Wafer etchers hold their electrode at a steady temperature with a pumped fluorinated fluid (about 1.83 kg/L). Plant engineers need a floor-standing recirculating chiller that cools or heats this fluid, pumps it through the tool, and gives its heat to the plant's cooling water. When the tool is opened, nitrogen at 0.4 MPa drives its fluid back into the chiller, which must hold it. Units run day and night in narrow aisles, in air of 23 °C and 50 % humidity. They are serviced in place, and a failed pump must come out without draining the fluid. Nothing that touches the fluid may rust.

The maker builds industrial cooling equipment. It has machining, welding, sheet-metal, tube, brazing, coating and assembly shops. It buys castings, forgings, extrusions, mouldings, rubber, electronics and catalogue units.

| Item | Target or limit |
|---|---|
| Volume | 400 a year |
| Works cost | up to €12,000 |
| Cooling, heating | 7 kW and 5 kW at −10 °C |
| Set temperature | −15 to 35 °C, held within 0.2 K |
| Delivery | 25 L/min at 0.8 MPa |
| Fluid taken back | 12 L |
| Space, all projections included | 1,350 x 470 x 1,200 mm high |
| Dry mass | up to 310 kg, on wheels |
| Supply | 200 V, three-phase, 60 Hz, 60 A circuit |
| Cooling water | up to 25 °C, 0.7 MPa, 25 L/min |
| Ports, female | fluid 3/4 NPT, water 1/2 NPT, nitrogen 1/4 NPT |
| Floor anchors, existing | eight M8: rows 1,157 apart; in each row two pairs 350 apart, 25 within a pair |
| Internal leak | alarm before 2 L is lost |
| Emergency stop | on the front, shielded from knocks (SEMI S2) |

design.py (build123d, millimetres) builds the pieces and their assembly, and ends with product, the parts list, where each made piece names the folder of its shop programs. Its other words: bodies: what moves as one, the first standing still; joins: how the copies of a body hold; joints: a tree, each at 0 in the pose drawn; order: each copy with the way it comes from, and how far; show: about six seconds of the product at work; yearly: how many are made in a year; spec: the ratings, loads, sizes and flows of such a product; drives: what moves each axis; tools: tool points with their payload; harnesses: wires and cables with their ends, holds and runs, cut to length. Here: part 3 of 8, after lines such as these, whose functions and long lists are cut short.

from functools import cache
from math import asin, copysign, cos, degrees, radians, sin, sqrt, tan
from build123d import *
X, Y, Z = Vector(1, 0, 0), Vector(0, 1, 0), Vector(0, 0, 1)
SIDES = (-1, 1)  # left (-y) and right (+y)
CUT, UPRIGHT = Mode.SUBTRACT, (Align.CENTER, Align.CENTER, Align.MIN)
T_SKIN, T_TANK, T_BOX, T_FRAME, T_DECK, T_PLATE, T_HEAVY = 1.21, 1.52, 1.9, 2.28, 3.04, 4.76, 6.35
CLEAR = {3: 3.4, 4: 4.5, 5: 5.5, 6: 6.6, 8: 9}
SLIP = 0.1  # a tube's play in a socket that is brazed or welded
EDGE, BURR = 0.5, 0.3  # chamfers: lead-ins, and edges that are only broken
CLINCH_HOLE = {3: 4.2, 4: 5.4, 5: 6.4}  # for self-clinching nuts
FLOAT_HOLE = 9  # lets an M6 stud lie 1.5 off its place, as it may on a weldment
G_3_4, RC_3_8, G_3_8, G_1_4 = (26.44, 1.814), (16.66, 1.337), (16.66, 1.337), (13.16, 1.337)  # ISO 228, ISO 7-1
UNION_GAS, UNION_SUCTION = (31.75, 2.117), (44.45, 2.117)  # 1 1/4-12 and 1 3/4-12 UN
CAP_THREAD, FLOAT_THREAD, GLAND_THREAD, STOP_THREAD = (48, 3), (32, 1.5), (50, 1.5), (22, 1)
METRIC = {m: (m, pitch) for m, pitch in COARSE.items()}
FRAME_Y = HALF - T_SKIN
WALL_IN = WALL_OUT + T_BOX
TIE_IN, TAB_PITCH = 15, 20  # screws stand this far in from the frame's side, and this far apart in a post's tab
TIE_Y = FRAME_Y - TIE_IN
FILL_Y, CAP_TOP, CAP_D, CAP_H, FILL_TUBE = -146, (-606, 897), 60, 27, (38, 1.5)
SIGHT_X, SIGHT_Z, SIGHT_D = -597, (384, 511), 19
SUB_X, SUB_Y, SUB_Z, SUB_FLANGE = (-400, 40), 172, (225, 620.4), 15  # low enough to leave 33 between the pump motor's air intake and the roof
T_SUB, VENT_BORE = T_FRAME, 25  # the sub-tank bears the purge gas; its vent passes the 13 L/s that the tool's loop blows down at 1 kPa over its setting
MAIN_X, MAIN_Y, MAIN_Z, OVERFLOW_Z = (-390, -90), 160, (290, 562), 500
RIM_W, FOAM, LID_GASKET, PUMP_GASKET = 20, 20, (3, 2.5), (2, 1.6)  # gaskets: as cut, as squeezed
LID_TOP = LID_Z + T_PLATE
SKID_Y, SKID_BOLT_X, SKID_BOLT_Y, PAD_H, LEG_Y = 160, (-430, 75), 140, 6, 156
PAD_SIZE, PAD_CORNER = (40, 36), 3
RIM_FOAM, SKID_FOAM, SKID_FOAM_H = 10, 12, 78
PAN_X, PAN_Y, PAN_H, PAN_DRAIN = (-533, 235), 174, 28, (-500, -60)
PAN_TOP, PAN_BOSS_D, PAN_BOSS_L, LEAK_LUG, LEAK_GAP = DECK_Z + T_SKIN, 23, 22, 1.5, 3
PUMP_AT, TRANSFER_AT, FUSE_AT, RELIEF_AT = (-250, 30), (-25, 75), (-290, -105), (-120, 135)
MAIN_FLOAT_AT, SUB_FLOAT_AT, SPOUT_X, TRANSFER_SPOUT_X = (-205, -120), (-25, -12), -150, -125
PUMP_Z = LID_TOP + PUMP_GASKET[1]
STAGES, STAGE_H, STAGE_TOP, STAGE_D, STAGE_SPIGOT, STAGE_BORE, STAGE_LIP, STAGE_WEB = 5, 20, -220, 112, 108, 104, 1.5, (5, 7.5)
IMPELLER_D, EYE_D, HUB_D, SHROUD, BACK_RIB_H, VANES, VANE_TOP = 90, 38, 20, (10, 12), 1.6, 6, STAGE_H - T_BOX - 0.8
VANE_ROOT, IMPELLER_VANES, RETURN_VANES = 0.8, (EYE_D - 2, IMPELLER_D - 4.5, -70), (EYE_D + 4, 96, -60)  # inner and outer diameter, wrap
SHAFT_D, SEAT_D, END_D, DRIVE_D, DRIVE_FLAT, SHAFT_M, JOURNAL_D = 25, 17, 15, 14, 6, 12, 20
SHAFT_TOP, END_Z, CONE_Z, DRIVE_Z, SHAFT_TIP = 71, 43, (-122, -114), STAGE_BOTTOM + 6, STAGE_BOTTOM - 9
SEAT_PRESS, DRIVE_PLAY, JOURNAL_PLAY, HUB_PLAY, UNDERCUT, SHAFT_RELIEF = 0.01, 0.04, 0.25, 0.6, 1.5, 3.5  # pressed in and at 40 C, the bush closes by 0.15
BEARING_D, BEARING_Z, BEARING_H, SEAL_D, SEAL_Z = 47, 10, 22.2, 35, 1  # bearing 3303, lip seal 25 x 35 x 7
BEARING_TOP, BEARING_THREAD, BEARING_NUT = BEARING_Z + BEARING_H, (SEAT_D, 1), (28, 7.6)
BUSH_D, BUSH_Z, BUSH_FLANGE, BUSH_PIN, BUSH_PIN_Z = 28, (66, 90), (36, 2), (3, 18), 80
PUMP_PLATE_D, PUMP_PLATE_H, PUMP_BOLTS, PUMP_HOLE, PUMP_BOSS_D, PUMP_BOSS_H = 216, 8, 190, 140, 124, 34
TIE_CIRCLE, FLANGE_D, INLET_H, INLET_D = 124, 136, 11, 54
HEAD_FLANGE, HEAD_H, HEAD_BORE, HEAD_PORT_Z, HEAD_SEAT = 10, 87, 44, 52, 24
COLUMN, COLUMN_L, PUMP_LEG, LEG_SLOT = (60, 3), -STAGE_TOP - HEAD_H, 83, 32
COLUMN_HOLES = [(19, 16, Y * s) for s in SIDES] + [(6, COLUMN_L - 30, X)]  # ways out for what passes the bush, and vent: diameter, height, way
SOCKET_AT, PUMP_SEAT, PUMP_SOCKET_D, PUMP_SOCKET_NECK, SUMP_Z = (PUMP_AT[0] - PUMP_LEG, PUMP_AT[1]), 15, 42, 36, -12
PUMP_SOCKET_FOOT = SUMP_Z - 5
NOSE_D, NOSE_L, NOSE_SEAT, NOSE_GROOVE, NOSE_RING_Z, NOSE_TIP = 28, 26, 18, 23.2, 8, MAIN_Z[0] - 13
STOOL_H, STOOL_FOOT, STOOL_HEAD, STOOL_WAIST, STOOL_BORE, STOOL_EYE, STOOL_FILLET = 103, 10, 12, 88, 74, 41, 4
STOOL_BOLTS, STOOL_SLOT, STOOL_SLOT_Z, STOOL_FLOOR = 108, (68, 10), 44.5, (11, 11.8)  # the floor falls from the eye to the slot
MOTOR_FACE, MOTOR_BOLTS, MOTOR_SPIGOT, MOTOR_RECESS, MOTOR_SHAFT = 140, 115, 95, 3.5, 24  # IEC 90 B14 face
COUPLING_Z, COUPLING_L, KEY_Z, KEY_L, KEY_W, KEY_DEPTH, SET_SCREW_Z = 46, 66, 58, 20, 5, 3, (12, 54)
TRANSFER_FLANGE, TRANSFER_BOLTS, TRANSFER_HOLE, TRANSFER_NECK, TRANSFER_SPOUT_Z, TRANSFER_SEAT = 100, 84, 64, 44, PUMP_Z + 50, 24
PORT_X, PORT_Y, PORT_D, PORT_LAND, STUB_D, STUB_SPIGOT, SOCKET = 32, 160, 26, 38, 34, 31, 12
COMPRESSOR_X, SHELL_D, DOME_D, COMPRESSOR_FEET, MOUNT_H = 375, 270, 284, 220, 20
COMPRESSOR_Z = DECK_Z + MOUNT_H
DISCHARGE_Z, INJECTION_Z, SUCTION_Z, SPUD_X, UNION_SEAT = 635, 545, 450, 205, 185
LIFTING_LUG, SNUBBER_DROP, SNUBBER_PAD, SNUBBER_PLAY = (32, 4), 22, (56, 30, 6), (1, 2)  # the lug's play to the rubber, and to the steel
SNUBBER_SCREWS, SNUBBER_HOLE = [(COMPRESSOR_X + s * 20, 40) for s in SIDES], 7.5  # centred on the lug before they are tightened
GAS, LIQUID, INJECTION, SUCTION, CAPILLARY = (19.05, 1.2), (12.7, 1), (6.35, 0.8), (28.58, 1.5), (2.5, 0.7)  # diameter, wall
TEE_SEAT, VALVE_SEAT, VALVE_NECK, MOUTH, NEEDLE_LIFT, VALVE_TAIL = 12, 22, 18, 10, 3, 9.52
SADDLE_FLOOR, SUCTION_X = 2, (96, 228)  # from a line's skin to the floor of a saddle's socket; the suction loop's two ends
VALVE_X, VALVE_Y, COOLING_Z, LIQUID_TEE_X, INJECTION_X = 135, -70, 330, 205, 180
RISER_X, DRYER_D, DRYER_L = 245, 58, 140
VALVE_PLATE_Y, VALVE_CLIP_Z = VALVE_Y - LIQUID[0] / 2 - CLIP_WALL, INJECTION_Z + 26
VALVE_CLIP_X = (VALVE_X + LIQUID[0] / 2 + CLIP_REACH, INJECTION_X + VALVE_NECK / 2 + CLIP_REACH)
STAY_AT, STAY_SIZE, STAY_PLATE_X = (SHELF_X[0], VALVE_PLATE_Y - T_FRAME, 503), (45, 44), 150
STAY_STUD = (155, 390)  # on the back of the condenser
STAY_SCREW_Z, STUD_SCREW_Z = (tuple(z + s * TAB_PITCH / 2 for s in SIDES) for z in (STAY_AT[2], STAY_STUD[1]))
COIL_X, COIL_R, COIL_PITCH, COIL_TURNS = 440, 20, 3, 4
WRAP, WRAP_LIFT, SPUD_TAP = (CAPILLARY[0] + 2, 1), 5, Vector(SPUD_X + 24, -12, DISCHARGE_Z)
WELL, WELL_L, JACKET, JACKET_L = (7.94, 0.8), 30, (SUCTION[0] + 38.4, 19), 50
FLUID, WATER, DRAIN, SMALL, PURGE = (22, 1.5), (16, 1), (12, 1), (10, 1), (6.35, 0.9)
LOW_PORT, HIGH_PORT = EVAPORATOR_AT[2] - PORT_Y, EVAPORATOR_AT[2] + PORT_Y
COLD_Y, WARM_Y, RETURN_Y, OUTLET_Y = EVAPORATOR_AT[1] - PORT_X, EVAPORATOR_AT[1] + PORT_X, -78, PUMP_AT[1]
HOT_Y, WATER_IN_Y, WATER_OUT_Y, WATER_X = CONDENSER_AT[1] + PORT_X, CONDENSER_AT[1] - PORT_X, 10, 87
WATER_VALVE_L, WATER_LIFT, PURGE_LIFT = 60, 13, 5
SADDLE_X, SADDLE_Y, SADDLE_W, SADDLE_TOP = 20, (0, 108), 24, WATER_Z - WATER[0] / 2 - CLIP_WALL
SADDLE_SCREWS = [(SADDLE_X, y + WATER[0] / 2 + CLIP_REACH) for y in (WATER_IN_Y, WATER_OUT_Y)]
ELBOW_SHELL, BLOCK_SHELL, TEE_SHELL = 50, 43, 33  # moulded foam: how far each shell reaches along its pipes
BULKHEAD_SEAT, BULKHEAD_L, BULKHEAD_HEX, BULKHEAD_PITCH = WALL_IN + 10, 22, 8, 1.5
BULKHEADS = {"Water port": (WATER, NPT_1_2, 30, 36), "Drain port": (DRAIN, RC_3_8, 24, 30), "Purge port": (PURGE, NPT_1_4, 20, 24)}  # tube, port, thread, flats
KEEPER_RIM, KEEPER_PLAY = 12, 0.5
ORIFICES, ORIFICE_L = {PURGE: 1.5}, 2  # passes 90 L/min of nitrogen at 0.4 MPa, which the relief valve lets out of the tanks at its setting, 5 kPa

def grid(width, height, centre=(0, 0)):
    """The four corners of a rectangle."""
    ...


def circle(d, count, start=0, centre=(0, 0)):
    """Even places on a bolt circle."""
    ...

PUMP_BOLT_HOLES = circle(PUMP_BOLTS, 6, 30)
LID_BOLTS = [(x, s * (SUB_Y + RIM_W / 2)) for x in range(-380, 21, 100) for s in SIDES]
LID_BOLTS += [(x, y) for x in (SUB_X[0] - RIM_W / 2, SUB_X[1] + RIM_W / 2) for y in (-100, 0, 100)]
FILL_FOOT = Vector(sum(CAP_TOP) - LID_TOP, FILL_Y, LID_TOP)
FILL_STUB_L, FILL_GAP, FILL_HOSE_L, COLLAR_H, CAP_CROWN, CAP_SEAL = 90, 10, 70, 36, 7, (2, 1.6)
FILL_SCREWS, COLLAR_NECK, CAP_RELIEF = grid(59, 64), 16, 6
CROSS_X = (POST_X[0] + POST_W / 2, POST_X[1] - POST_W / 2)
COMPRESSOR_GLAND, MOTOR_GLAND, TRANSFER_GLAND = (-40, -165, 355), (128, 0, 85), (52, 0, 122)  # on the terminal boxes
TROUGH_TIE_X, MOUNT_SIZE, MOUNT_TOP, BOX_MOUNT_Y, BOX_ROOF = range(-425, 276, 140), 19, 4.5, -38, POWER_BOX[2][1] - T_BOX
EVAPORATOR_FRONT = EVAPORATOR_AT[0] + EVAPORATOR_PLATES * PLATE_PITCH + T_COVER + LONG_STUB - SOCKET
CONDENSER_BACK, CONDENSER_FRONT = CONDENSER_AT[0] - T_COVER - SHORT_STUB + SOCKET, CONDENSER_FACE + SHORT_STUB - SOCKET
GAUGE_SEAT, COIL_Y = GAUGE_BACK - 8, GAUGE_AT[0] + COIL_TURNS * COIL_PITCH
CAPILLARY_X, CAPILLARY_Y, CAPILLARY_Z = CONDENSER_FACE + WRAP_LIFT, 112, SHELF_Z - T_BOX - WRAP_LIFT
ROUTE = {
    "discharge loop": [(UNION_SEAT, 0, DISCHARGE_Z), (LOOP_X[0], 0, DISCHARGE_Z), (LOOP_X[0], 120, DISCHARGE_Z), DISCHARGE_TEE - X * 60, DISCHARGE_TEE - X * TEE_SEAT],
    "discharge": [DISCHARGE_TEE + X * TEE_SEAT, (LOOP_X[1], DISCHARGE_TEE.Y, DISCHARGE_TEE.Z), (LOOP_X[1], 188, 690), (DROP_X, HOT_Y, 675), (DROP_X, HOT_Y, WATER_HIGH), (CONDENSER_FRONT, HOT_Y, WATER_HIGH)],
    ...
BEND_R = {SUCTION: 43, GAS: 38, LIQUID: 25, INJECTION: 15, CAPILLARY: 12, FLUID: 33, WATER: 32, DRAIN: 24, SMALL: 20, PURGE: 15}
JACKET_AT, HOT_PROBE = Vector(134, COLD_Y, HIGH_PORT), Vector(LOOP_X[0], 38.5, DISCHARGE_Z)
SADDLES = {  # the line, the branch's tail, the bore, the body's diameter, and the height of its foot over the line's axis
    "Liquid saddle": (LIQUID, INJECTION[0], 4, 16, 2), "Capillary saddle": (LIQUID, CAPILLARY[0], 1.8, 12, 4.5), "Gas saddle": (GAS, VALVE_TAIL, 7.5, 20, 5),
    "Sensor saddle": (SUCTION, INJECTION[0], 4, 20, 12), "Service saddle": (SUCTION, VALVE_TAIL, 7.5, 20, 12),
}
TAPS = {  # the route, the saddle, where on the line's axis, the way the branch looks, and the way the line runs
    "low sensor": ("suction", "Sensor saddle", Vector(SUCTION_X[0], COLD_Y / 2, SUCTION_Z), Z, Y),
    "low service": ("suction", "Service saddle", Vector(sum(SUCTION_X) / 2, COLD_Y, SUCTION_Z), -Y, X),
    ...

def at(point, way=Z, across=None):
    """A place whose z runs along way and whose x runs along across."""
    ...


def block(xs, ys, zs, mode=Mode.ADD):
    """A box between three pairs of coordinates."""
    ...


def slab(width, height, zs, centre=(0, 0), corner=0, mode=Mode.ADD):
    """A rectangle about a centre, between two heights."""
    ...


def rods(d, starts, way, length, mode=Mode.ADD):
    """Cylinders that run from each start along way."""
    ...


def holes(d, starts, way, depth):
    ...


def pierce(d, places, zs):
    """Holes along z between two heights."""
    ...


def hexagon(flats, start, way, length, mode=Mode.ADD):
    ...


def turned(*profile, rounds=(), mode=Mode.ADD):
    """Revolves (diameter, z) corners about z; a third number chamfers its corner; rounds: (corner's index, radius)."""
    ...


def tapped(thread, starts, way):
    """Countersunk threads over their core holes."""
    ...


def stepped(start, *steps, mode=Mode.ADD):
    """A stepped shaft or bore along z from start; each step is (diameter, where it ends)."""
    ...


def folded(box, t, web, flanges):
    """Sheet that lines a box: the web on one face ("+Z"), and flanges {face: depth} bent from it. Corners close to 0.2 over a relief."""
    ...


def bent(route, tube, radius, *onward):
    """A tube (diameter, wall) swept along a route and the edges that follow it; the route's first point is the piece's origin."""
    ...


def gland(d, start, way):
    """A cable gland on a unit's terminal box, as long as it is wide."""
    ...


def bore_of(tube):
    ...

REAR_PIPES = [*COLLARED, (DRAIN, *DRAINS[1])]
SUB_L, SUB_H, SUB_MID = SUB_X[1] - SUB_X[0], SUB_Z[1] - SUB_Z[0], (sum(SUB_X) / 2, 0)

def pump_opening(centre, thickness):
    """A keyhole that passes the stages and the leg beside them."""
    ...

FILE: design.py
def make_tank_lid():
    with BuildPart() as lid:
        slab(SUB_L + 2 * RIM_W, 2 * (SUB_Y + RIM_W), (0, T_PLATE), SUB_MID, 8)
        pump_opening(PUMP_AT, T_PLATE)
        for d, places in (
            (CLEAR[6], LID_BOLTS),
            (bore_of(FILL_TUBE) - 1, [(FILL_FOOT.X, FILL_Y)]),
            (TRANSFER_HOLE, [TRANSFER_AT]),
            (FLOAT_THREAD[0], [MAIN_FLOAT_AT, SUB_FLOAT_AT, RELIEF_AT]),
            (G_3_8[0], [(TRANSFER_SPOUT_X, TRANSFER_AT[1])]),
            (G_1_4[0], [FUSE_AT]),
        ):
            pierce(d, places, (0, T_PLATE))
    return lid.part


@cache
def make_skid():
    """An angle welded edge-on under the sub-tank; x counts from between its bolts."""
    reach, height = (SKID_BOLT_X[1] - SKID_BOLT_X[0]) / 2, SUB_Z[0] - PAN_TOP - PAD_H
    with BuildPart() as skid:
        folded(((-reach - 15, reach + 15), (0, 35), (0, height)), T_FRAME, "-Y", {"-Z": 35})
        pierce(CLEAR[8], [(s * reach, SKID_Y - SKID_BOLT_Y) for s in SIDES], (0, T_FRAME))
    return skid.part


@cache
def make_skid_pad():
    with BuildPart() as pad:
        slab(*PAD_SIZE, (0, PAD_H), corner=PAD_CORNER)
        pierce(CLEAR[8], [(0, 0)], (0, PAD_H))
    return pad.part


def make_floor_foam():
    with BuildPart() as foam:
        slab(SUB_L, 2 * (SKID_Y - SKID_FOAM) - 5, (0, FOAM))
    return foam.part


@cache
def make_skid_foam():
    with BuildPart() as foam:
        slab(SUB_L, SKID_FOAM_H, (0, SKID_FOAM))
    return foam.part


@cache
def make_side_foam():
    with BuildPart() as foam:
        slab(SUB_L, SUB_H, (0, FOAM))
    return foam.part


def make_rear_foam():
    with BuildPart() as foam:
        block((0, FOAM), (-SUB_Y - FOAM, SUB_Y + FOAM), (0, SUB_H))
        for tube, y, z in REAR_PIPES:
            holes(max(tube[0] + 1, 15), [(0, y, z - SUB_Z[0])], X, FOAM)
    return foam.part


def make_front_foam():
    """Slotted, to slide over the evaporator's stubs once they are brazed."""
    with BuildPart() as foam:
        block((0, FOAM), (-SUB_Y - FOAM, SUB_Y + FOAM), (0, SUB_H))
        with BuildSketch(Plane.YZ), Locations(*[(-SUB_Y - FOAM, z - SUB_Z[0]) for z in (LOW_PORT, HIGH_PORT)]):
            SlotCenterToCenter(2 * (COLD_Y + SUB_Y + FOAM), STUB_D + 1)
        extrude(amount=FOAM, mode=CUT)
    return foam.part


def foam_over_rim():
    """A slab that reaches past the lid's edge, notched for the middle posts; beside them it ends over the pan."""
    reach = RIM_W + RIM_FOAM
    slab(SUB_L + 2 * reach, 2 * (SUB_Y + reach), (0, FOAM), SUB_MID)
    for s in SIDES:
        block((CROSS_X[1] - 0.5, SUB_X[1] + reach), (s * (PAN_Y - 3), s * FRAME_Y), (0, FOAM), CUT)


def make_rim_foam():
    with BuildPart() as foam:
        foam_over_rim()
        slab(SUB_L + 2 * RIM_W, 2 * (SUB_Y + RIM_W), (0, FOAM), SUB_MID, mode=CUT)
    return foam.part


def make_lid_foam():
    with BuildPart() as foam:
        foam_over_rim()
        for d, places in ((PUMP_PLATE_D + 2, [PUMP_AT]), (TRANSFER_FLANGE + 2, [TRANSFER_AT]), (46, [MAIN_FLOAT_AT, SUB_FLOAT_AT, RELIEF_AT]),
                          (28, [FUSE_AT, (TRANSFER_SPOUT_X, TRANSFER_AT[1])]), (15, LID_BOLTS)):
            pierce(d, places, (0, FOAM))
        with BuildSketch(), Locations((FILL_FOOT.X - FOAM / 2, FILL_Y)):
            SlotOverall(FILL_TUBE[0] * sqrt(2) + FOAM, FILL_TUBE[0])
        extrude(amount=FOAM, mode=CUT)
    return foam.part


@cache
def make_flange_foam(flange, neck, bolts, count, nut):
    """Half a ring on a pump's flange, with room for the nuts."""
    with BuildPart() as foam:
        with BuildSketch():
            Circle(flange / 2 + 1)
            Circle(neck / 2, mode=CUT)
            with PolarLocations(bolts / 2, count, 180 / count):
                Circle(nut / 2, mode=CUT)
            split(bisect_by=Plane.ZX)
        extrude(amount=FOAM)
    return foam.part


# ---------------------------------------------------------------- filler, level tube, switches in the lid


def make_mitred_tube(length, slope):
    """A length of the filler, mitred where it meets the lid."""
    with BuildPart() as tube:
        turned((bore_of(FILL_TUBE), -20), (FILL_TUBE[0], -20), (FILL_TUBE[0], length), (bore_of(FILL_TUBE), length))
        split(bisect_by=Plane.XY.rotated((slope, 0, 0)))
    return tube.part


def make_filler_flange():
    """Its inner face lies on x = 0, with the neck's axis at its origin."""
    r = FILL_TUBE[0] / 2 + SLIP
    with BuildPart() as flange:
        with BuildSketch(Plane.YZ):
            RectangleRounded(72, 80, 4)
            with Locations((0, T_TANK / 2)):
                Ellipse(r + 0.2, r * sqrt(2) + T_TANK / 2, mode=CUT)
            with Locations(*FILL_SCREWS):
                Circle(CLEAR[4] / 2, mode=CUT)
        extrude(amount=-T_TANK)
    return flange.part


def make_filler_collar():
    d, socket, bore = CAP_THREAD[0], FILL_TUBE[0] + SLIP, bore_of(FILL_TUBE)
    with BuildPart() as collar:
        turned((socket, 0, EDGE), (43, 0, BURR), (43, COLLAR_NECK), (d, COLLAR_NECK + 2.5), (d, COLLAR_H, 2), (bore, COLLAR_H, EDGE), (bore, SOCKET), (socket, SOCKET))
    return collar.part


def make_filler_cap():
    """z = 0 is its top; the thread's relief keeps the seal."""
    d, relief = CAP_THREAD[0], -CAP_CROWN - CAP_RELIEF
    with BuildPart() as cap:
        turned((d, -CAP_H, EDGE), (CAP_D, -CAP_H), (CAP_D, 0), (0, 0), (0, -CAP_CROWN), (d + 1, -CAP_CROWN), (d + 1, relief), (d, relief), rounds=[(1, 1), (2, 2)])
    return cap.part


def make_cap_seal():
    with BuildPart() as seal:
        stepped(-CAP_SEAL[0], (CAP_THREAD[0] + 1.2, 0))
    return seal.part


@cache
def make_hose_clip():
    d = FILL_TUBE[0] + 8
    with BuildPart() as clip:
        turned((d, -4.5), (d + 1.6, -4.5), (d + 1.6, 4.5), (d, 4.5))
        block((-9, 9), (-d / 2 - 9, -d / 2 - 0.2), (-5, 5))
        hexagon(7, (-9, -d / 2 - 5, 0), -X, 6)
    return clip.part


def make_sight_elbow(d, nut):
    """Takes the sight tube along +z and the tank's pipe along +x."""
    with BuildPart() as elbow:
        turned((0, -d / 2), (d, -d / 2), (d, d - 1), (0, d - 1), rounds=[(1, d / 2 - 2)])
        rods(d - 6, [(0, 0, 0)], X, 38)
        hexagon(19, (38, 0, 0), X, 14)
        if nut:
            hexagon(d - 4, (0, 0, d - 1), Z, nut)
        stepped(-4, (12, 12), (SIGHT_D, d + nut), mode=CUT)
        holes(bore_of(SMALL), [(0, 0, 0)], X, 32)
        holes(SMALL[0], [(32, 0, 0)], X, 20)
    return elbow.part


def make_level_switch(levels):
    """A stem with a float at each level; z = 0 is the lid's top."""
    with BuildPart() as switch:
        stepped(min(levels) - LID_TOP - 20, (8, -10), (FLOAT_THREAD[0], 0), (40, 22), (20, 44))
        hexagon(36, (0, 0, 22), Z, 10)
        rods(28, [(0, 0, z - LID_TOP - 9) for z in levels], Z, 18)
    return switch.part


@cache
def make_probe(reach, neck=6):
    """A temperature probe or thermal fuse with a G 1/4 thread."""
    with BuildPart() as probe:
        stepped(-reach, (5, -10), (G_1_4[0], 0), (18, neck), (12, neck + 26))
        hexagon(17, (0, 0, neck), Z, 8)
    return probe.part

def make_relief_valve():
    """Lets purge gas out of the tanks, and air in as the fluid cools; z = 0 is the lid's top."""
    neck = FOAM + 2
    with BuildPart() as valve:
        stepped(-10, (FLOAT_THREAD[0], 0), (40, neck + 12), (52, neck + 36))
        hexagon(41, (0, 0, neck), Z, 10)
        stepped(-10, (VENT_BORE, neck + 15), (44, neck + 33), mode=CUT)
        with Locations((0, 0, neck + 24)), PolarLocations(23, 6):
            Box(8, 12, 14, mode=CUT)
    return valve.part


def make_spout_gland():
    """Slackened, it lets the spout rise with the transfer pump; z = 0 is the lid's top."""
    with BuildPart() as fitting:
        stepped(-9, (G_3_8[0], 12))
        hexagon(22, (0, 0, 0), Z, 8)
        hexagon(19, (0, 0, 12), Z, 16)
        stepped(-9, (SMALL[0] + 0.4, 12), (SMALL[0], 28), mode=CUT)
    return fitting.part


# ---------------------------------------------------------------- pumps


def make_pump_plate():
    """Its bore takes the lip seal, the bearing (H7) and the stool's spigot. After welding it is bored in line with the head's seats, within 0.02."""
    spigot, clear = bore_of(COLUMN) - 0.3, SHAFT_D + 2
    with BuildPart() as plate:
        turned((clear, -3, EDGE), (spigot, -3, 1), (spigot, 0), (PUMP_PLATE_D, 0, EDGE), (PUMP_PLATE_D, PUMP_PLATE_H, EDGE), (PUMP_BOSS_D, PUMP_PLATE_H), (PUMP_BOSS_D, PUMP_BOSS_H, EDGE),
               (BEARING_D, PUMP_BOSS_H, EDGE), (BEARING_D, BEARING_Z), (STOOL_EYE, BEARING_Z), (STOOL_EYE, BEARING_Z - 1),
               (SEAL_D + 0.8, BEARING_Z - 1), (SEAL_D, BEARING_Z - 2), (SEAL_D, SEAL_Z), (clear, SEAL_Z), rounds=[(5, 2)])
        pierce(FLOAT_HOLE, PUMP_BOLT_HOLES, (0, PUMP_PLATE_H))  # the socket places the pump
        tapped(METRIC[6], [(*p, PUMP_BOSS_H) for p in circle(STOOL_BOLTS, 4)], -Z)
    return plate.part


def make_pump_column():
    with BuildPart() as column:
        turned((bore_of(COLUMN), 0, EDGE), (COLUMN[0], 0, EDGE), (COLUMN[0], COLUMN_L, EDGE), (bore_of(COLUMN), COLUMN_L, EDGE))
        for d, z, way in COLUMN_HOLES:
            holes(d, [Z * z], way, COLUMN[0])
    return column.part


def make_pump_inlet():
    """A bell mouth; z = 0 bears on the first stage's cover. Like the stages, it hangs with its z downward."""
    spigot = STAGE_SPIGOT - SLIP
    with BuildPart() as flange:
        turned((INLET_D, 0, EDGE), (spigot, 0, BURR), (spigot, STAGE_LIP), (FLANGE_D, STAGE_LIP, EDGE), (FLANGE_D, INLET_H, EDGE), (INLET_D, INLET_H), rounds=[(5, 6)])
        pierce(CLEAR[6], circle(TIE_CIRCLE, 4, 45), (0, INLET_H))
    return flange.part


def vanes(z, height, inner, outer, sweep_angle):
    """Curved vanes 2.5 thick between two diameters."""
    ends = [Vector(d / 2, 0).rotate(Axis.Z, a) for d, a in ((inner, 0), ((inner + outer) / 2, 0.6 * sweep_angle), (outer, sweep_angle))]
    with BuildSketch(Plane.XY.offset(z)) as plan, PolarLocations(0, VANES):
        SlotArc(Edge.make_three_point_arc(*ends), 2.5)
    extrude(plan.sketch, height)


def stage_wall(height, seat):
    """The corners of a stage's wall: a spigot below, and a recess above whose floor lies at seat."""
    spigot, top = STAGE_SPIGOT - SLIP, height + STAGE_LIP
    return (spigot, 0, BURR), (spigot, STAGE_LIP), (STAGE_D, STAGE_LIP), (STAGE_D, top), (STAGE_SPIGOT, top, BURR), (STAGE_SPIGOT, seat), (STAGE_BORE, seat)


@cache
def make_stage_casing():
    """Fluid passes the slots at the rim, and the vanes behind them lead it back to the next eye."""
    under, floor = STAGE_WEB
    with BuildPart() as casing:
        turned((STAGE_BORE, floor), (HUB_D + HUB_PLAY, floor), (HUB_D + HUB_PLAY, under), (STAGE_BORE, under), (STAGE_BORE, 0), *stage_wall(STAGE_H, STAGE_H - T_BOX), rounds=[(0, 0.8), (3, 0.8)])
        with BuildSketch(Plane.XY.offset(under)), PolarLocations(0, VANES):
            SlotArc(Edge.make_circle(47.5, start_angle=18, end_angle=51), 7)
        extrude(amount=floor - under, mode=CUT)
        vanes(0, under, *RETURN_VANES)
        fillet(casing.edges(Select.LAST).group_by(Axis.Z)[-1], VANE_ROOT)
        ears = circle(TIE_CIRCLE, 2, 45)  # two tie bolts take the vanes' torque
        rods(15, [(*p, floor) for p in ears], Z, 4)
        pierce(7, ears, (floor, floor + 4))
    return casing.part


@cache
def make_stage_cover():
    with BuildPart() as cover:
        turned((EYE_D, 0), (STAGE_SPIGOT - 0.3, 0), (STAGE_SPIGOT - 0.3, T_BOX), (EYE_D, T_BOX))
    return cover.part


@cache
def make_impeller():
    """Half open, its vanes 0.8 from the stage's cover; a flat in the bore drives it, and ribs on its back relieve the bearing of its thrust."""
    back, front = SHROUD
    with BuildPart() as impeller:
        turned((0, 0), (HUB_D, 0, BURR), (HUB_D, back), (IMPELLER_D, back), (IMPELLER_D, front), (HUB_D, front), (HUB_D, STAGE_H), (0, STAGE_H), rounds=[(5, 3)])
        stepped(back - BACK_RIB_H, (HUB_D + 5, back))
        with Locations((0, 0, back - BACK_RIB_H)), PolarLocations(26, VANES):
            Box(32, 2.5, BACK_RIB_H, align=UPRIGHT)
        vanes(front, VANE_TOP - front, *IMPELLER_VANES)
        fillet(impeller.edges(Select.LAST).group_by(Axis.Z)[0], VANE_ROOT)
        with BuildSketch():
            Circle(DRIVE_D / 2)
            with Locations((DRIVE_FLAT, 0)):
                Rectangle(DRIVE_D, DRIVE_D, align=(Align.MIN, Align.CENTER), mode=CUT)
        extrude(amount=STAGE_H, mode=CUT)
    return impeller.part


def make_pump_head():
    """z = 0 bears on the last stage. The leg leaves toward -x; the shaft passes up through the bush."""
    spigot, (roof, top) = bore_of(COLUMN) - 0.3, BUSH_Z
    with BuildPart() as head:
        turned((HEAD_BORE, 0), (STAGE_SPIGOT, 0), (STAGE_SPIGOT, -STAGE_LIP, BURR), (FLANGE_D, -STAGE_LIP), (FLANGE_D, HEAD_FLANGE), (COLUMN[0], HEAD_FLANGE), (COLUMN[0], HEAD_H, EDGE),
               (spigot, HEAD_H), (spigot, top, 1), (BUSH_D, top), (BUSH_D, roof), (HEAD_BORE, roof), rounds=[(4, 1), (5, 4), (11, 2)])
        holes(bore_of(FLUID), [Z * HEAD_PORT_Z], -X, COLUMN[0])
        holes(FLUID[0] + SLIP, [(-HEAD_SEAT, 0, HEAD_PORT_Z)], -X, SOCKET)
        holes(BUSH_PIN[0], [Z * BUSH_PIN_Z], X, COLUMN[0])
        pierce(6, circle(TIE_CIRCLE, 4, 45), (-STAGE_LIP, HEAD_FLANGE))
    return head.part


def make_pump_bush():
    """Guides the shaft and throttles the leak along it. Cold loosens its press fit: the pressure holds it on its flange, and a pin keeps it from turning."""
    (roof, top), (flange, t) = BUSH_Z, BUSH_FLANGE
    with BuildPart() as bush:
        turned((JOURNAL_D, roof - t, BURR), (flange, roof - t, BURR), (flange, roof), (BUSH_D + 0.08, roof), (BUSH_D + 0.08, top - 1), (BUSH_D - 0.5, top), (JOURNAL_D, top, EDGE))
        holes(BUSH_PIN[0] + 0.4, [Z * BUSH_PIN_Z], X, BUSH_D)
    return bush.part


def make_pump_outlet():
    """The nose on the leg's end, tip on z = 0. It plugs into the socket in the tank's floor, which squeezes its O-ring by a fifth."""
    nose, bore, socket = NOSE_D - SLIP, bore_of(FLUID), FLUID[0] + SLIP
    groove = [(nose, NOSE_RING_Z - 2, 0.2), (NOSE_GROOVE, NOSE_RING_Z - 2), (NOSE_GROOVE, NOSE_RING_Z + 2), (nose, NOSE_RING_Z + 2, 0.2)]
    with BuildPart() as outlet:
        turned((bore, 0, BURR), (nose - 3, 0), (nose, 4), *groove, (nose, NOSE_L, BURR), (socket, NOSE_L, BURR), (socket, NOSE_SEAT), (bore, NOSE_SEAT))
    return outlet.part


def make_o_ring(bore, cord):
    with BuildPart() as ring:
        Torus((bore + cord) / 2, cord / 2)
    return ring.part


@cache
def make_pump_socket():
    """z = 0 is the axis of its pipe, which leaves toward -x. The pump may hang 2.5 high or low in it; a second one lets the cooled fluid into the tank."""
    floor = MAIN_Z[0] - LOW_PORT
    with BuildPart() as socket:
        turned((0, PUMP_SOCKET_FOOT), (PUMP_SOCKET_D, PUMP_SOCKET_FOOT, 1), (PUMP_SOCKET_D, floor), (PUMP_SOCKET_NECK, floor), (PUMP_SOCKET_NECK, floor + 7, EDGE),
               (NOSE_D + 2, floor + 7), (NOSE_D, floor + 4), (NOSE_D, SUMP_Z), (0, SUMP_Z))
        holes(bore_of(FLUID), [(0, 0, 0)], -X, PUMP_SOCKET_D)
        holes(FLUID[0] + SLIP, [(-PUMP_SEAT, 0, 0)], -X, SOCKET)
    return socket.part


def keyseat(z, depth, mode=Mode.ADD):
    """The outline of a DIN 6885 A key, from the keyseat's floor toward +x."""
    with BuildSketch(Plane.YZ.offset(END_D / 2 - KEY_DEPTH)) as outline, Locations((0, z)):
        SlotOverall(KEY_L, KEY_W, rotation=90)
    extrude(outline.sketch, depth, mode=mode)


def make_pump_shaft():
    """From below: nut thread, impeller seat, journal, a cone that opens the seal, seal land, bearing seat (m5), lock nut thread and coupling end. Seats end in undercuts."""
    relief, (cone, land), neck = DRIVE_Z - SHAFT_RELIEF, CONE_Z, (BEARING_TOP - UNDERCUT, BEARING_TOP + 0.5)
    journal, drive, seat, end = JOURNAL_D - JOURNAL_PLAY, DRIVE_D - DRIVE_PLAY, SEAT_D + SEAT_PRESS, END_D - 0.02
    with BuildPart() as shaft:
        turned((0, SHAFT_TIP), (SHAFT_M, SHAFT_TIP, 1.1), (SHAFT_M, relief, 1.1), (9.4, relief), (9.4, DRIVE_Z), (drive, DRIVE_Z, EDGE),
               (drive, STAGE_TOP - UNDERCUT), (drive - 0.5, STAGE_TOP - UNDERCUT), (drive - 0.5, STAGE_TOP), (journal, STAGE_TOP, EDGE), (journal, cone), (SHAFT_D, land),
               (SHAFT_D, BEARING_Z, BURR), (SEAT_D - 0.5, BEARING_Z), (SEAT_D - 0.5, BEARING_Z + UNDERCUT), (seat, BEARING_Z + UNDERCUT),
               (seat, neck[0]), (15.4, neck[0]), (15.4, neck[1]), (SEAT_D, neck[1], 0.6), (SEAT_D, END_Z, 0.6), (end, END_Z), (end, SHAFT_TOP, 1), (0, SHAFT_TOP))
        block((DRIVE_FLAT - DRIVE_PLAY / 2, DRIVE_D), (-DRIVE_D, DRIVE_D), (DRIVE_Z, STAGE_TOP), CUT)
        keyseat(KEY_Z, KEY_W, CUT)
    return shaft.part


def make_key():
    with BuildPart() as key:
        keyseat(0, KEY_W)
    return key.part


def make_bearing_nut():
    """It clamps the inner ring on the shaft's shoulder, and passes the impellers' thrust down into it."""
    d, height = BEARING_NUT
    with BuildPart() as nut:
        turned((SEAT_D, 0), (d - 4, 0), (d, 1), (d, height, 1), (SEAT_D, height))
        with PolarLocations(d / 2, 4):
            Box(4, 4, height, align=UPRIGHT, mode=CUT)
    return nut.part


def make_lip_seal():
    with BuildPart() as seal:
        turned((SHAFT_D, 1), (27, 1), (28, 5), (32, 5), (32, 0), (SEAL_D + 0.1, 0, EDGE), (SEAL_D + 0.1, 7), (27, 7), (SHAFT_D, 3))
    return seal.part


def make_coupling():
    with BuildPart() as coupling:
        stepped(0, (40, 25), (38, 41), (40, COUPLING_L))
        stepped(0, (END_D, 25), (12, 41), (MOTOR_SHAFT, COUPLING_L), mode=CUT)
        block((0, 9.8), (-2.5, 2.5), (0, 25), CUT)
        block((0, 15.3), (-4, 4), (41, COUPLING_L), CUT)
        holes(5, [(0, 0, z) for z in SET_SCREW_Z], -Y, 20)
    return coupling.part


def make_motor_stool():
    """A sand casting; the spigot under its foot centres it in the bearing's bore and clamps the outer ring."""
    tip, spigot, head, recess = BEARING_TOP - PUMP_BOSS_H, BEARING_D - 0.04, STOOL_H - STOOL_HEAD, STOOL_H - MOTOR_RECESS
    with BuildPart() as stool:
        turned(*zip((STOOL_BORE, STOOL_EYE), STOOL_FLOOR), (STOOL_EYE, tip, BURR), (spigot, tip, BURR), (spigot, 0), (PUMP_BOSS_D, 0, EDGE), (PUMP_BOSS_D, STOOL_FOOT),
               (STOOL_WAIST, STOOL_FOOT), (STOOL_WAIST, head), (MOTOR_FACE, head), (MOTOR_FACE, STOOL_H, EDGE), (MOTOR_SPIGOT, STOOL_H, EDGE), (MOTOR_SPIGOT, recess), (STOOL_BORE, recess),
               rounds=[(corner, STOOL_FILLET) for corner in (0, 7, 8)])
        with BuildSketch(Plane.XZ.offset(STOOL_BORE / 2 - STOOL_FILLET)), Locations((0, STOOL_SLOT_Z)):
            SlotOverall(*STOOL_SLOT, rotation=90)  # drains the floor, and passes a key to the coupling's screws, but no finger
        extrude(amount=STOOL_WAIST, mode=CUT)
        pierce(CLEAR[6], circle(STOOL_BOLTS, 4), (0, STOOL_FOOT))
        pierce(CLEAR[8], circle(MOTOR_BOLTS, 4, 45), (head, STOOL_H))
    return stool.part


def make_pump_motor():
    """IEC 90 L with a B14 face on z = 0."""
    with BuildPart() as motor:
        turned((0, -3), (MOTOR_SPIGOT - 0.04, -3), (MOTOR_SPIGOT - 0.04, 0), (MOTOR_FACE, 0), (MOTOR_FACE, 16), (152, 26), (152, 195), (176, 195), (176, 268), (0, 268), rounds=[(8, 18)])
        with Locations((0, 0, 112)), PolarLocations(81, 24, 7.5):
            Box(14, 3, 166)
        block((70, 128), (-46, 46), (60, 152))
        gland(22, MOTOR_GLAND, X)
        with BuildSketch(Plane.YZ.rotated((0, 0, 45))), Locations((0, 163)):  # lifting lugs, clear of the cable trough
            Rectangle(208, 26)
            with GridLocations(186, 0, 2, 1):
                Circle(6, mode=CUT)
        extrude(amount=4, both=True)
        stepped(-3, (25.2, 40), (81, 180), (25.2, 215), mode=CUT)
        pierce(8, circle(MOTOR_BOLTS, 4, 45), (0, 15))
        for d in (50, 80, 110):  # air intake in the cowl
            turned((d, 264), (d + 18, 264), (d + 18, 268), (d, 268), mode=CUT)
    return motor.part


def make_pump_motor_shaft():
    with BuildPart() as shaft:
        stepped(-50, (MOTOR_SHAFT, -3), (25, 40.2), (80, 179.8), (25, 214))
        block((8, 15), (-4, 4), (-45, -8))
    return shaft.part


def make_pump_gasket():
    with BuildPart() as gasket:
        stepped(0, (PUMP_PLATE_D, PUMP_GASKET[0]))
        pump_opening((0, 0), PUMP_GASKET[0])
        pierce(8, PUMP_BOLT_HOLES, (0, PUMP_GASKET[0]))
    return gasket.part


def make_transfer_gasket():
    with BuildPart() as gasket:
        stepped(0, (TRANSFER_FLANGE, PUMP_GASKET[0]))
        stepped(0, (TRANSFER_HOLE, PUMP_GASKET[0]), mode=CUT)
        pierce(7, circle(TRANSFER_BOLTS, 4, 45), (0, PUMP_GASKET[0]))
    return gasket.part


TRANSFER_FOOT = SUB_Z[0] + 8 - PUMP_Z


def make_transfer_pump():
    """An immersion pump that lifts through its own column to an outlet above the lid; z = 0 is the underside of its flange."""
    foot, spout = TRANSFER_FOOT, TRANSFER_SPOUT_Z - PUMP_Z
    with BuildPart() as pump:
        stepped(foot, (58, foot + 26), (30, 0), (TRANSFER_FLANGE, 6), (TRANSFER_NECK, 60), (68, 170))
        block((30, 52), (-20, 20), (100, 145))
        gland(14, TRANSFER_GLAND, X)
        rods(17, [(0, 0, spout)], -X, TRANSFER_SEAT + 13)
        stepped(foot, (18, foot + 4), (52, foot + 22), (25, spout + 6), (8.2, 75), (37, 150), mode=CUT)
        holes(bore_of(SMALL), [(0, 0, spout)], -X, TRANSFER_SEAT)
        holes(SMALL[0], [(-TRANSFER_SEAT, 0, spout)], -X, 13)
        pierce(CLEAR[5], circle(TRANSFER_BOLTS, 4, 45), (0, 6))
    return pump.part


def make_transfer_rotor():
    with BuildPart() as rotor:
        stepped(TRANSFER_FOOT + 12, (44, TRANSFER_FOOT + 14), (8, 75.2), (36, 149.8))
        with Locations((0, 0, TRANSFER_FOOT + 8.5)), PolarLocations(14, 6):
            Box(14, 1.5, 7)
    return rotor.part


# ---------------------------------------------------------------- refrigerant circuit


def make_compressor():
    """A hermetic scroll; z = 0 is the underside of its foot plate, and its three ports look along -x."""
    tip = SPUD_X - COMPRESSOR_X
    ports = [(UNION_GAS[0], 17, DISCHARGE_Z - COMPRESSOR_Z), (UNION_SUCTION[0], 26, SUCTION_Z - COMPRESSOR_Z)]
    injection = (tip, 0, INJECTION_Z - COMPRESSOR_Z)
    with BuildPart() as compressor:
        slab(COMPRESSOR_FEET + 40, COMPRESSOR_FEET + 40, (0, 5), corner=20)
        turned((0, 5), (SHELL_D, 5), (SHELL_D, 415), (DOME_D, 415), (DOME_D, 518), (140, 535), (0, 535), rounds=[(1, 30), (3, 4), (4, 26), (5, 200)])
        turned((SHELL_D - 2, 407), (SHELL_D + 5, 410), (SHELL_D + 5, 416), (SHELL_D - 2, 416), rounds=[(1, 3)])  # the dome's weld
        boss = (-X).rotate(Axis.Z, -25)  # a small boss on the dome, beside the discharge spud
        for d, height in ((13, 8), (8, 12)):
            rods(d, [boss * (DOME_D / 2 - 4) + Z * 440], boss, height)
        block((-70, 70), (-185, -110), (215, 355))  # terminal box
        gland(30, COMPRESSOR_GLAND, Z)
        for d, bore, z in ports:
            rods(d, [(tip, 0, z)], X, 50)
            rods(d + 12, [(tip + 17, 0, z)], X, 33)
        rods(12, [injection], X, 50)
        rods(36, [(0, 120, 80)], Y, 20)  # oil sight glass
        slab(*LIFTING_LUG, (533, 563))
        holes(16, [(0, -2, 549)], Y, 4)
        stepped(20, (230, 70), (40.2, 95), (258, 130), (111, 260), (258, 320), (50.2, 370), (200, 410), (24, 450), (258, 505), mode=CUT)
        pierce(16, circle(205, 4, 45), (70, 370.5))
        for d, bore, z in ports:
            holes(bore, [(tip, 0, z)], X, 50)
        holes(INJECTION[0] + SLIP, [injection], X, MOUTH)
        holes(4, [injection], X, 80)
        holes(VALVE_TAIL + SLIP, [SPUD_TAP - (COMPRESSOR_X, 0, COMPRESSOR_Z)], -Y, MOUTH)  # gauge port in the discharge spud
        holes(4, [SPUD_TAP - (COMPRESSOR_X, 0, COMPRESSOR_Z)], Y, MOUTH)
        pierce(CLEAR[8], grid(COMPRESSOR_FEET, COMPRESSOR_FEET), (0, 5))
    return compressor.part


def make_compressor_rotor():
    with BuildPart() as rotor:
        stepped(40, (40, 95.2), (50, 135), (110, 255), (50, 310), (62, 319.8), (50, 374))
        rods(180, [(6, 0, 374)], Z, 35)  # the room of the orbiting scroll, on its crank
        block((-54, -20), (-30, 30), (275, 300))  # balance weight
    return rotor.part


@cache
def make_rubber_mount():
    with BuildPart() as mount:
        stepped(-10, (8, 0), (40, MOUNT_H))
        stepped(MOUNT_H - 9, (8, MOUNT_H), mode=CUT)
    return mount.part


def lug_slot(play, zs):
    slab(*(size + 2 * play for size in LIFTING_LUG), zs, corner=play, mode=CUT)


def make_snubber_bracket():
    """Hangs under the shelf, z = 0, round the compressor's lifting lug: it stops the sway at a start, in transport and in an earthquake"""
    xs, step, middle = (-30, 30), 22, -SNUBBER_DROP / 2
    with BuildPart() as bracket:
        folded((xs, (0, step), (-SNUBBER_DROP, middle)), T_FRAME, "+Y", {"-Z": 38})
        folded((xs, (step - T_FRAME, 52), (middle, 0)), T_FRAME, "-Y", {"+Z": 30})
        lug_slot(SNUBBER_PLAY[1], (-SNUBBER_DROP, middle))
        pierce(CLINCH_HOLE[5], [(x - COMPRESSOR_X, y) for x, y in SNUBBER_SCREWS], (-T_FRAME, 0))
    return bracket.part


def make_snubber_pad():
    with BuildPart() as pad:
        slab(*SNUBBER_PAD[:2], (0, SNUBBER_PAD[2]), corner=PAD_CORNER)
        lug_slot(SNUBBER_PLAY[0], (0, SNUBBER_PAD[2]))
    return pad.part


def make_union(thread, tube, flats):
    """The nut and brazing sleeve of a compressor port; z = 0 seals on the spud."""
    seat = SPUD_X - UNION_SEAT
    with BuildPart() as union:
        hexagon(flats, (0, 0, -14), Z, 22)
        stepped(8, (tube[0] + 5, seat + SOCKET))
        stepped(-14, (thread[0], 0), (bore_of(tube), seat), (tube[0] + SLIP, seat + SOCKET), mode=CUT)
    return union.part


def make_tee(below, above, branch):
    """A wrought copper tee: its run along z, its branch along +x."""
    legs = ((below, -Z), (above, Z), (branch, X))
    with BuildPart() as tee:
        stepped(-TEE_SEAT - MOUTH, (below[0] + 2.4, TEE_SEAT), (above[0] + 2.2, TEE_SEAT + MOUTH))
        rods(branch[0] + 2, [(0, 0, 0)], X, TEE_SEAT + MOUTH)
        stepped(-TEE_SEAT, (bore_of(below) + 0.4, TEE_SEAT - 1), (bore_of(above), TEE_SEAT), mode=CUT)
        holes(bore_of(branch), [(0, 0, 0)], X, TEE_SEAT)
        for tube, way in legs:
            holes(tube[0] + SLIP, [way * TEE_SEAT], way, MOUTH)
    return tee.part


@cache
def make_expansion_valve(tube):
    """An electronic angle valve: one socket along +x, one along -z, the stepper on top."""
    mouth = VALVE_SEAT + MOUTH
    with BuildPart() as valve:
        stepped(-mouth, (tube[0] + 3, -14), (24, 16), (VALVE_NECK, 36), (42, 66), (18, 76))
        rods(tube[0] + 3, [(0, 0, 0)], X, mouth)
        stepped(-mouth, (tube[0] + SLIP, -VALVE_SEAT), (4, -6), (12, 8), (6.1, 40), (15, 62 + NEEDLE_LIFT), mode=CUT)
        holes(bore_of(tube) - 1, [(0, 0, 0)], X, VALVE_SEAT)
        holes(tube[0] + SLIP, [(VALVE_SEAT, 0, 0)], X, MOUTH)
    return valve.part


@cache
def make_valve_needle():
    """Drawn shut."""
    with BuildPart() as needle:
        turned((0, -8.5), (1, -8.5), (3.8, -6), (6, -6), (6, 41), (14, 41), (14, 62), (0, 62))
    return needle.part


def make_dryer():
    half = DRYER_L / 2
    with BuildPart() as dryer:
        turned((0, -half - MOUTH), (16, -half - MOUTH), (16, -55), (DRYER_D, -55), (DRYER_D, 55), (16, 55), (16, half + MOUTH), (0, half + MOUTH), rounds=[(3, 16), (4, 16)])
        stepped(-half - MOUTH, (LIQUID[0] + SLIP, -half), (10, -40), (30, 40), (10, half), (LIQUID[0] + SLIP, half + MOUTH), mode=CUT)
    return dryer.part


def socket_for(tail):
    """The stock drill that leaves a brazing gap."""
    return round(tail + SLIP + 0.01, 1)


def make_saddle_blank(tube, tail, bore, d, foot):
    """The branch's tail stops on the floor of the socket."""
    seat, neck, socket = tube[0] / 2 + SADDLE_FLOOR, round(tail) + 5, socket_for(tail)
    with BuildPart() as blank:
        turned((bore, foot), (d, foot), (d, seat + 2, EDGE), (neck, seat + 2), (neck, seat + MOUTH, BURR), (socket, seat + MOUTH), (socket, seat), (bore, seat))
    return blank.part


@cache
def make_saddle(tube, tail, bore, d, foot):
    """The line runs along x through the origin."""
    blank = make_saddle_blank(tube, tail, bore, d, foot)
    with BuildPart() as saddle:
        add(blank)
        holes(tube[0] + SLIP, [-X * d], X, 2 * d)
    return saddle.part


@cache
def make_cartridge(d, length):
    """A refrigerant pressure switch or sensor on a 6.35 brazing tail; z = 0 is the tail's end."""
    with BuildPart() as cartridge:
        stepped(0, (INJECTION[0], 22), (d, 22 + length - 12), (d - 6, 22 + length))
        stepped(0, (3, 26), mode=CUT)
    return cartridge.part


@cache
def make_service_valve():
    """A 1/4 SAE flare port under its cap; z = 0 is the end of its brazing tail, which is stout enough for the pull of a charging hose."""
    with BuildPart() as valve:
        stepped(0, (VALVE_TAIL, 20), (11, 30), (14, 42))
        hexagon(12, (0, 0, 20), Z, 6)
        with Locations((0, 0, 38)), PolarLocations(7, 18):  # the cap's knurl
            Box(0.8, 0.8, 8, mode=CUT)
        stepped(0, (4, 22), mode=CUT)
    return valve.part


@cache
def make_thermistor():
    """Bedded in a well that is brazed along the pipe; its lead leaves at z = 0."""
    with BuildPart() as thermistor:
        turned((0, 0), (6, 0), (6, WELL_L), (0, WELL_L), rounds=[(2, 2)])
    return thermistor.part


def make_gauge_capillary():
    """Its coil takes up the shaking between the lines and the frame."""
    route = ROUTE["gauge capillary"]
    coil = at(Vector(route[-1]) - route[0] - Z * COIL_R, -Y, Z) * Edge.make_helix(COIL_PITCH, COIL_TURNS * COIL_PITCH, COIL_R, lefthand=True)
    with BuildPart() as pipe:
        bent(route, CAPILLARY, BEND_R[CAPILLARY], coil, Edge.make_line(coil @ 1, coil @ 1 + X * (GAUGE_SEAT - COIL_X)))
    return pipe.part


WRAPPED = [Vector(ROUTE["gauge capillary"][1]) + Z * 20, *map(Vector, ROUTE["gauge capillary"][2:-1]), Vector(ROUTE["gauge capillary"][-1]) - X * 16]
CAPILLARY_CLIPS = [  # what each sticks on, the capillary's axis there, the way the clip looks, and the way the capillary runs
    *(("Exchanger cover-4", Vector(CAPILLARY_X, y, z), X, along) for y, z, along in ((HOT_Y, 425, Z), (CAPILLARY_Y, 524, -Z))),
    *(("Shelf", a + (b - a) * share, -Z, (b - a).normalized()) for a, b in zip(WRAPPED[4:6], WRAPPED[5:7]) for share in (0.18, 0.82)),
]


def make_capillary_wrap():
    """Keeps the gauge's capillary from chafing; its helical slit is left out"""
    with BuildPart() as wrap:
        bent(WRAPPED, WRAP, BEND_R[CAPILLARY])
    return wrap.part


@cache
def make_capillary_clip():
    """The wrapped capillary lies along x, and snaps in from +y."""
    r = WRAP[0] / 2
    with BuildPart() as clip:
        slab(MOUNT_SIZE, MOUNT_SIZE, (-WRAP_LIFT, 1.5 - WRAP_LIFT), corner=2)
        slab(10, 2 * r + 3, (-WRAP_LIFT, r + 1.2))
        holes(WRAP[0], [(-5, 0, 0)], X, 10)
        block((-5, 5), (0, r + 1.5), (0.2 - r, r - 0.2), CUT)
    return clip.part


def make_coil_tie():
    """Binds the turns of the capillary's coil, which lie side by side along x."""
    span = (COIL_TURNS - 1) * COIL_PITCH
    with BuildPart() as tie:
        with BuildSketch():
            SlotCenterToCenter(span, CAPILLARY[0] + 2)
            with Locations((0, CAPILLARY[0] / 2 + 2.5)):
                Rectangle(4.5, 4)
            SlotCenterToCenter(span, CAPILLARY[0], mode=CUT)
        extrude(amount=1.25, both=True)
    return tie.part


def make_safety_valve():
    """Blows the high side off through its flare port; z = 0 is the end of its brazing tail."""
    with BuildPart() as valve:
        stepped(0, (VALVE_TAIL, 24), (20, 62), (15.9, 74))
        hexagon(22, (0, 0, 24), Z, 12)
        stepped(0, (6.5, 30), mode=CUT)
        stepped(56, (7, 74), mode=CUT)
    return valve.part


SLEEVES = {  # foam on the cold lines: where it starts and ends, its tube and its wall
    "suction": (tuple(JACKET_AT + X * JACKET_L), (UNION_SEAT - SOCKET, 0, SUCTION_Z), SUCTION, 13),
    "cooling": ((VALVE_X, 0, COOLING_Z - TEE_SHELL), (VALVE_X, VALVE_Y + TEE_SHELL, LOW_PORT), LIQUID, 9),
    "feed": ((VALVE_X, VALVE_Y - TEE_SHELL, LOW_PORT), (EVAPORATOR_FRONT + SOCKET + 2, COLD_Y, LOW_PORT), LIQUID, 9),
}


def make_sleeve(line):
    first, last, tube, wall = SLEEVES[line]
    with BuildPart() as foam:
        bent([first, *ROUTE[line][1:-1], last], (tube[0] + 2 * wall + 0.4, wall), BEND_R[tube])
        for route, saddle, point, way, _ in TAPS.values():
            if route == line:
                holes(SADDLES[saddle][3], [point - first], way, 2 * tube[0])
    return foam.part


def make_tap_foam():
    """A slit sleeve from the tank to the sensor's jacket, along x. The thermistor's lead comes out through its slit."""
    first, (*_, tube, wall) = SUB_X[1] + FOAM, SLEEVES["suction"]
    with BuildPart() as foam:
        rods(tube[0] + 2 * wall, [X * first], X, JACKET_AT.X - first)
        holes(tube[0], [X * first], X, JACKET_AT.X - first)
        block((JACKET_AT.X - WELL_L, JACKET_AT.X), (-3, 3), (0, tube[0]), CUT)
    return foam.part


def make_condenser_stay():
    """Steadies the condenser from the right middle post. Its fork lies round the stud, at the origin, between two nuts that set it."""
    post = TIE_Y - STAY_STUD[0]
    with BuildPart() as stay:
        with BuildSketch():
            with Locations((post / 2, 0)):
                RectangleRounded(post + 20, STAY_SIZE[1], 3)
            with Locations((-9, 0)):
                SlotCenterToCenter(21, FLOAT_HOLE, mode=CUT)
            with Locations((post, 0)), GridLocations(0, TAB_PITCH, 1, 2):
                Circle(CLEAR[4] / 2, mode=CUT)
        extrude(amount=T_DECK)
    return stay.part

def make_pipe_stay():
    """Reaches from the left middle post to the valves' plate; x = 0 lies on the post, y = 0 on the plate."""
    (depth, height), post = STAY_SIZE, -TIE_Y - STAY_AT[1]
    with BuildPart() as stay:
        folded(((0, depth), (post - 10, 0), (-height / 2, height / 2)), T_FRAME, "-X", {"+Y": depth, "+Z": 16})
        holes(CLEAR[4], [(0, post, z - STAY_AT[2]) for z in STAY_SCREW_Z], X, T_FRAME)
        holes(CLEAR[4], [(STAY_PLATE_X - STAY_AT[0], 0, z - STAY_AT[2]) for z in STAY_SCREW_Z], -Y, T_FRAME)
    return stay.part


def make_valve_plate():
    """Carries the hot gas valve by its pipe, and the injection valve by its neck; y = 0 lies under the clips"""
    left, right, tip = VALVE_X - 12, STAY_PLATE_X + 12, VALVE_CLIP_X[1] + 9
    foot, under, top = STAY_SCREW_Z[0] - 10, VALVE_CLIP_Z - 9, VALVE_CLIP_Z + 9
    with BuildPart() as plate:
        with BuildSketch(Plane.XZ) as outline:
            Polygon((left, foot), (right, foot), (right, under), (tip, under), (tip, top), (left, top), align=None)
            fillet(outline.vertices(), 3)
        extrude(amount=T_FRAME)
        holes(CLINCH_HOLE[5], [(x, 0, VALVE_CLIP_Z) for x in VALVE_CLIP_X], -Y, T_FRAME)
        holes(CLINCH_HOLE[4], [(STAY_PLATE_X, 0, z) for z in STAY_SCREW_Z], -Y, T_FRAME)
    return plate.part


# ---------------------------------------------------------------- water, fluid and gas fittings


def make_pipe_saddle():
    """A channel on the pan's floor under both water pipes."""
    height = SADDLE_TOP - PAN_TOP
    with BuildPart() as saddle:
        folded(((9 - SADDLE_W, 9), SADDLE_Y, (0, height)), T_FRAME, "-X", {"-Z": SADDLE_W, "+Z": SADDLE_W})
        pierce(CLEAR[5], [(0, y) for _, y in SADDLE_SCREWS], (height - T_FRAME, height))
    return saddle.part


def make_water_elbow():
    """A street elbow: its plain end goes into the condenser, its socket looks down."""
    reach = CONDENSER_BACK - WATER_X
    with BuildPart() as elbow:
        bent([(0, 0, 0), (-reach, 0, 0), (-reach, 0, -24)], WATER, 17)
        rods(WATER[0] + 4, [(-reach, 0, -20)], -Z, 4 + SOCKET)
        holes(bore_of(WATER), [(-reach, 0, -20)], -Z, 4)
        holes(WATER[0] + SLIP, [(-reach, 0, -24)], -Z, SOCKET)
    return elbow.part


def make_water_valve():
    """Flow runs down z; the bellows lies toward +y, the spring toward -y."""
    half = WATER_VALVE_L / 2
    with BuildPart() as valve:
        hexagon(27, (0, 0, -half - SOCKET), Z, WATER_VALVE_L + 2 * SOCKET)
        for d, y, length in ((38, -26, 52), (42, 26, 30), (8, 56, 12), (32, -80, 54), (8, -88, 8)):
            rods(d, [(0, y, 0)], Y, length)
        stepped(-half - SOCKET, (WATER[0], -half), (12, half), (WATER[0], half + SOCKET), mode=CUT)
        holes(18.1, [(0, -10 - WATER_LIFT, 0)], Y, 40 + WATER_LIFT)
        holes(CAPILLARY[0] + SLIP, [(0, 62, 0)], Y, 6)
        holes(bore_of(CAPILLARY), [(0, 40, 0)], Y, 22)
    return valve.part


def make_water_valve_stem():
    """Drawn shut; its waist moves into the passage."""
    with BuildPart() as stem:
        stepped(-10, (18, 7), (6, 19), (18, 30))
    return stem.part


@cache
def make_bulkhead(tube, port, m, flats):
    """A port through the rear panel, from hexagon bar: z = 0 bears on the panel's inside, the female pipe thread looks along +z."""
    seat, relief, corners = WALL_IN - BULKHEAD_SEAT, 2 * BULKHEAD_PITCH, round(1.13 * flats)
    bore, socket, neck = round(bore_of(tube)), tube[0] + SLIP, round(tube[0]) + 4
    with BuildPart() as boss:
        turned((bore, seat), (socket, seat), (socket, seat - SOCKET, BURR), (neck, seat - SOCKET, BURR), (neck, -BULKHEAD_HEX), (corners, -BULKHEAD_HEX, 1.2), (corners, 0, EDGE),
               (m - 2.3, 0), (m - 2.3, relief), (m, relief, 1), (m, BULKHEAD_L, 1), (bore, BULKHEAD_L))
        hexagon(flats, (0, 0, seat - SOCKET), Z, 3 * BULKHEAD_L, Mode.INTERSECT)
        tapped(port, [(0, 0, BULKHEAD_L)], -Z)
        if tube in ORIFICES:
            turned((ORIFICES[tube], seat), (bore, seat), (bore, seat + ORIFICE_L), (ORIFICES[tube], seat + ORIFICE_L))
    return boss.part


@cache
def make_port_keeper(port):
    """Welded inside the rear panel, round a port's hexagon: it takes the torque of the installer's spanner off the pipe."""
    flats = BULKHEADS[port][3]
    with BuildPart() as keeper:
        stepped(0, (flats + 2 * KEEPER_RIM, T_DECK))
        hexagon(flats + KEEPER_PLAY, (0, 0, 0), Z, T_DECK, CUT)
    return keeper.part
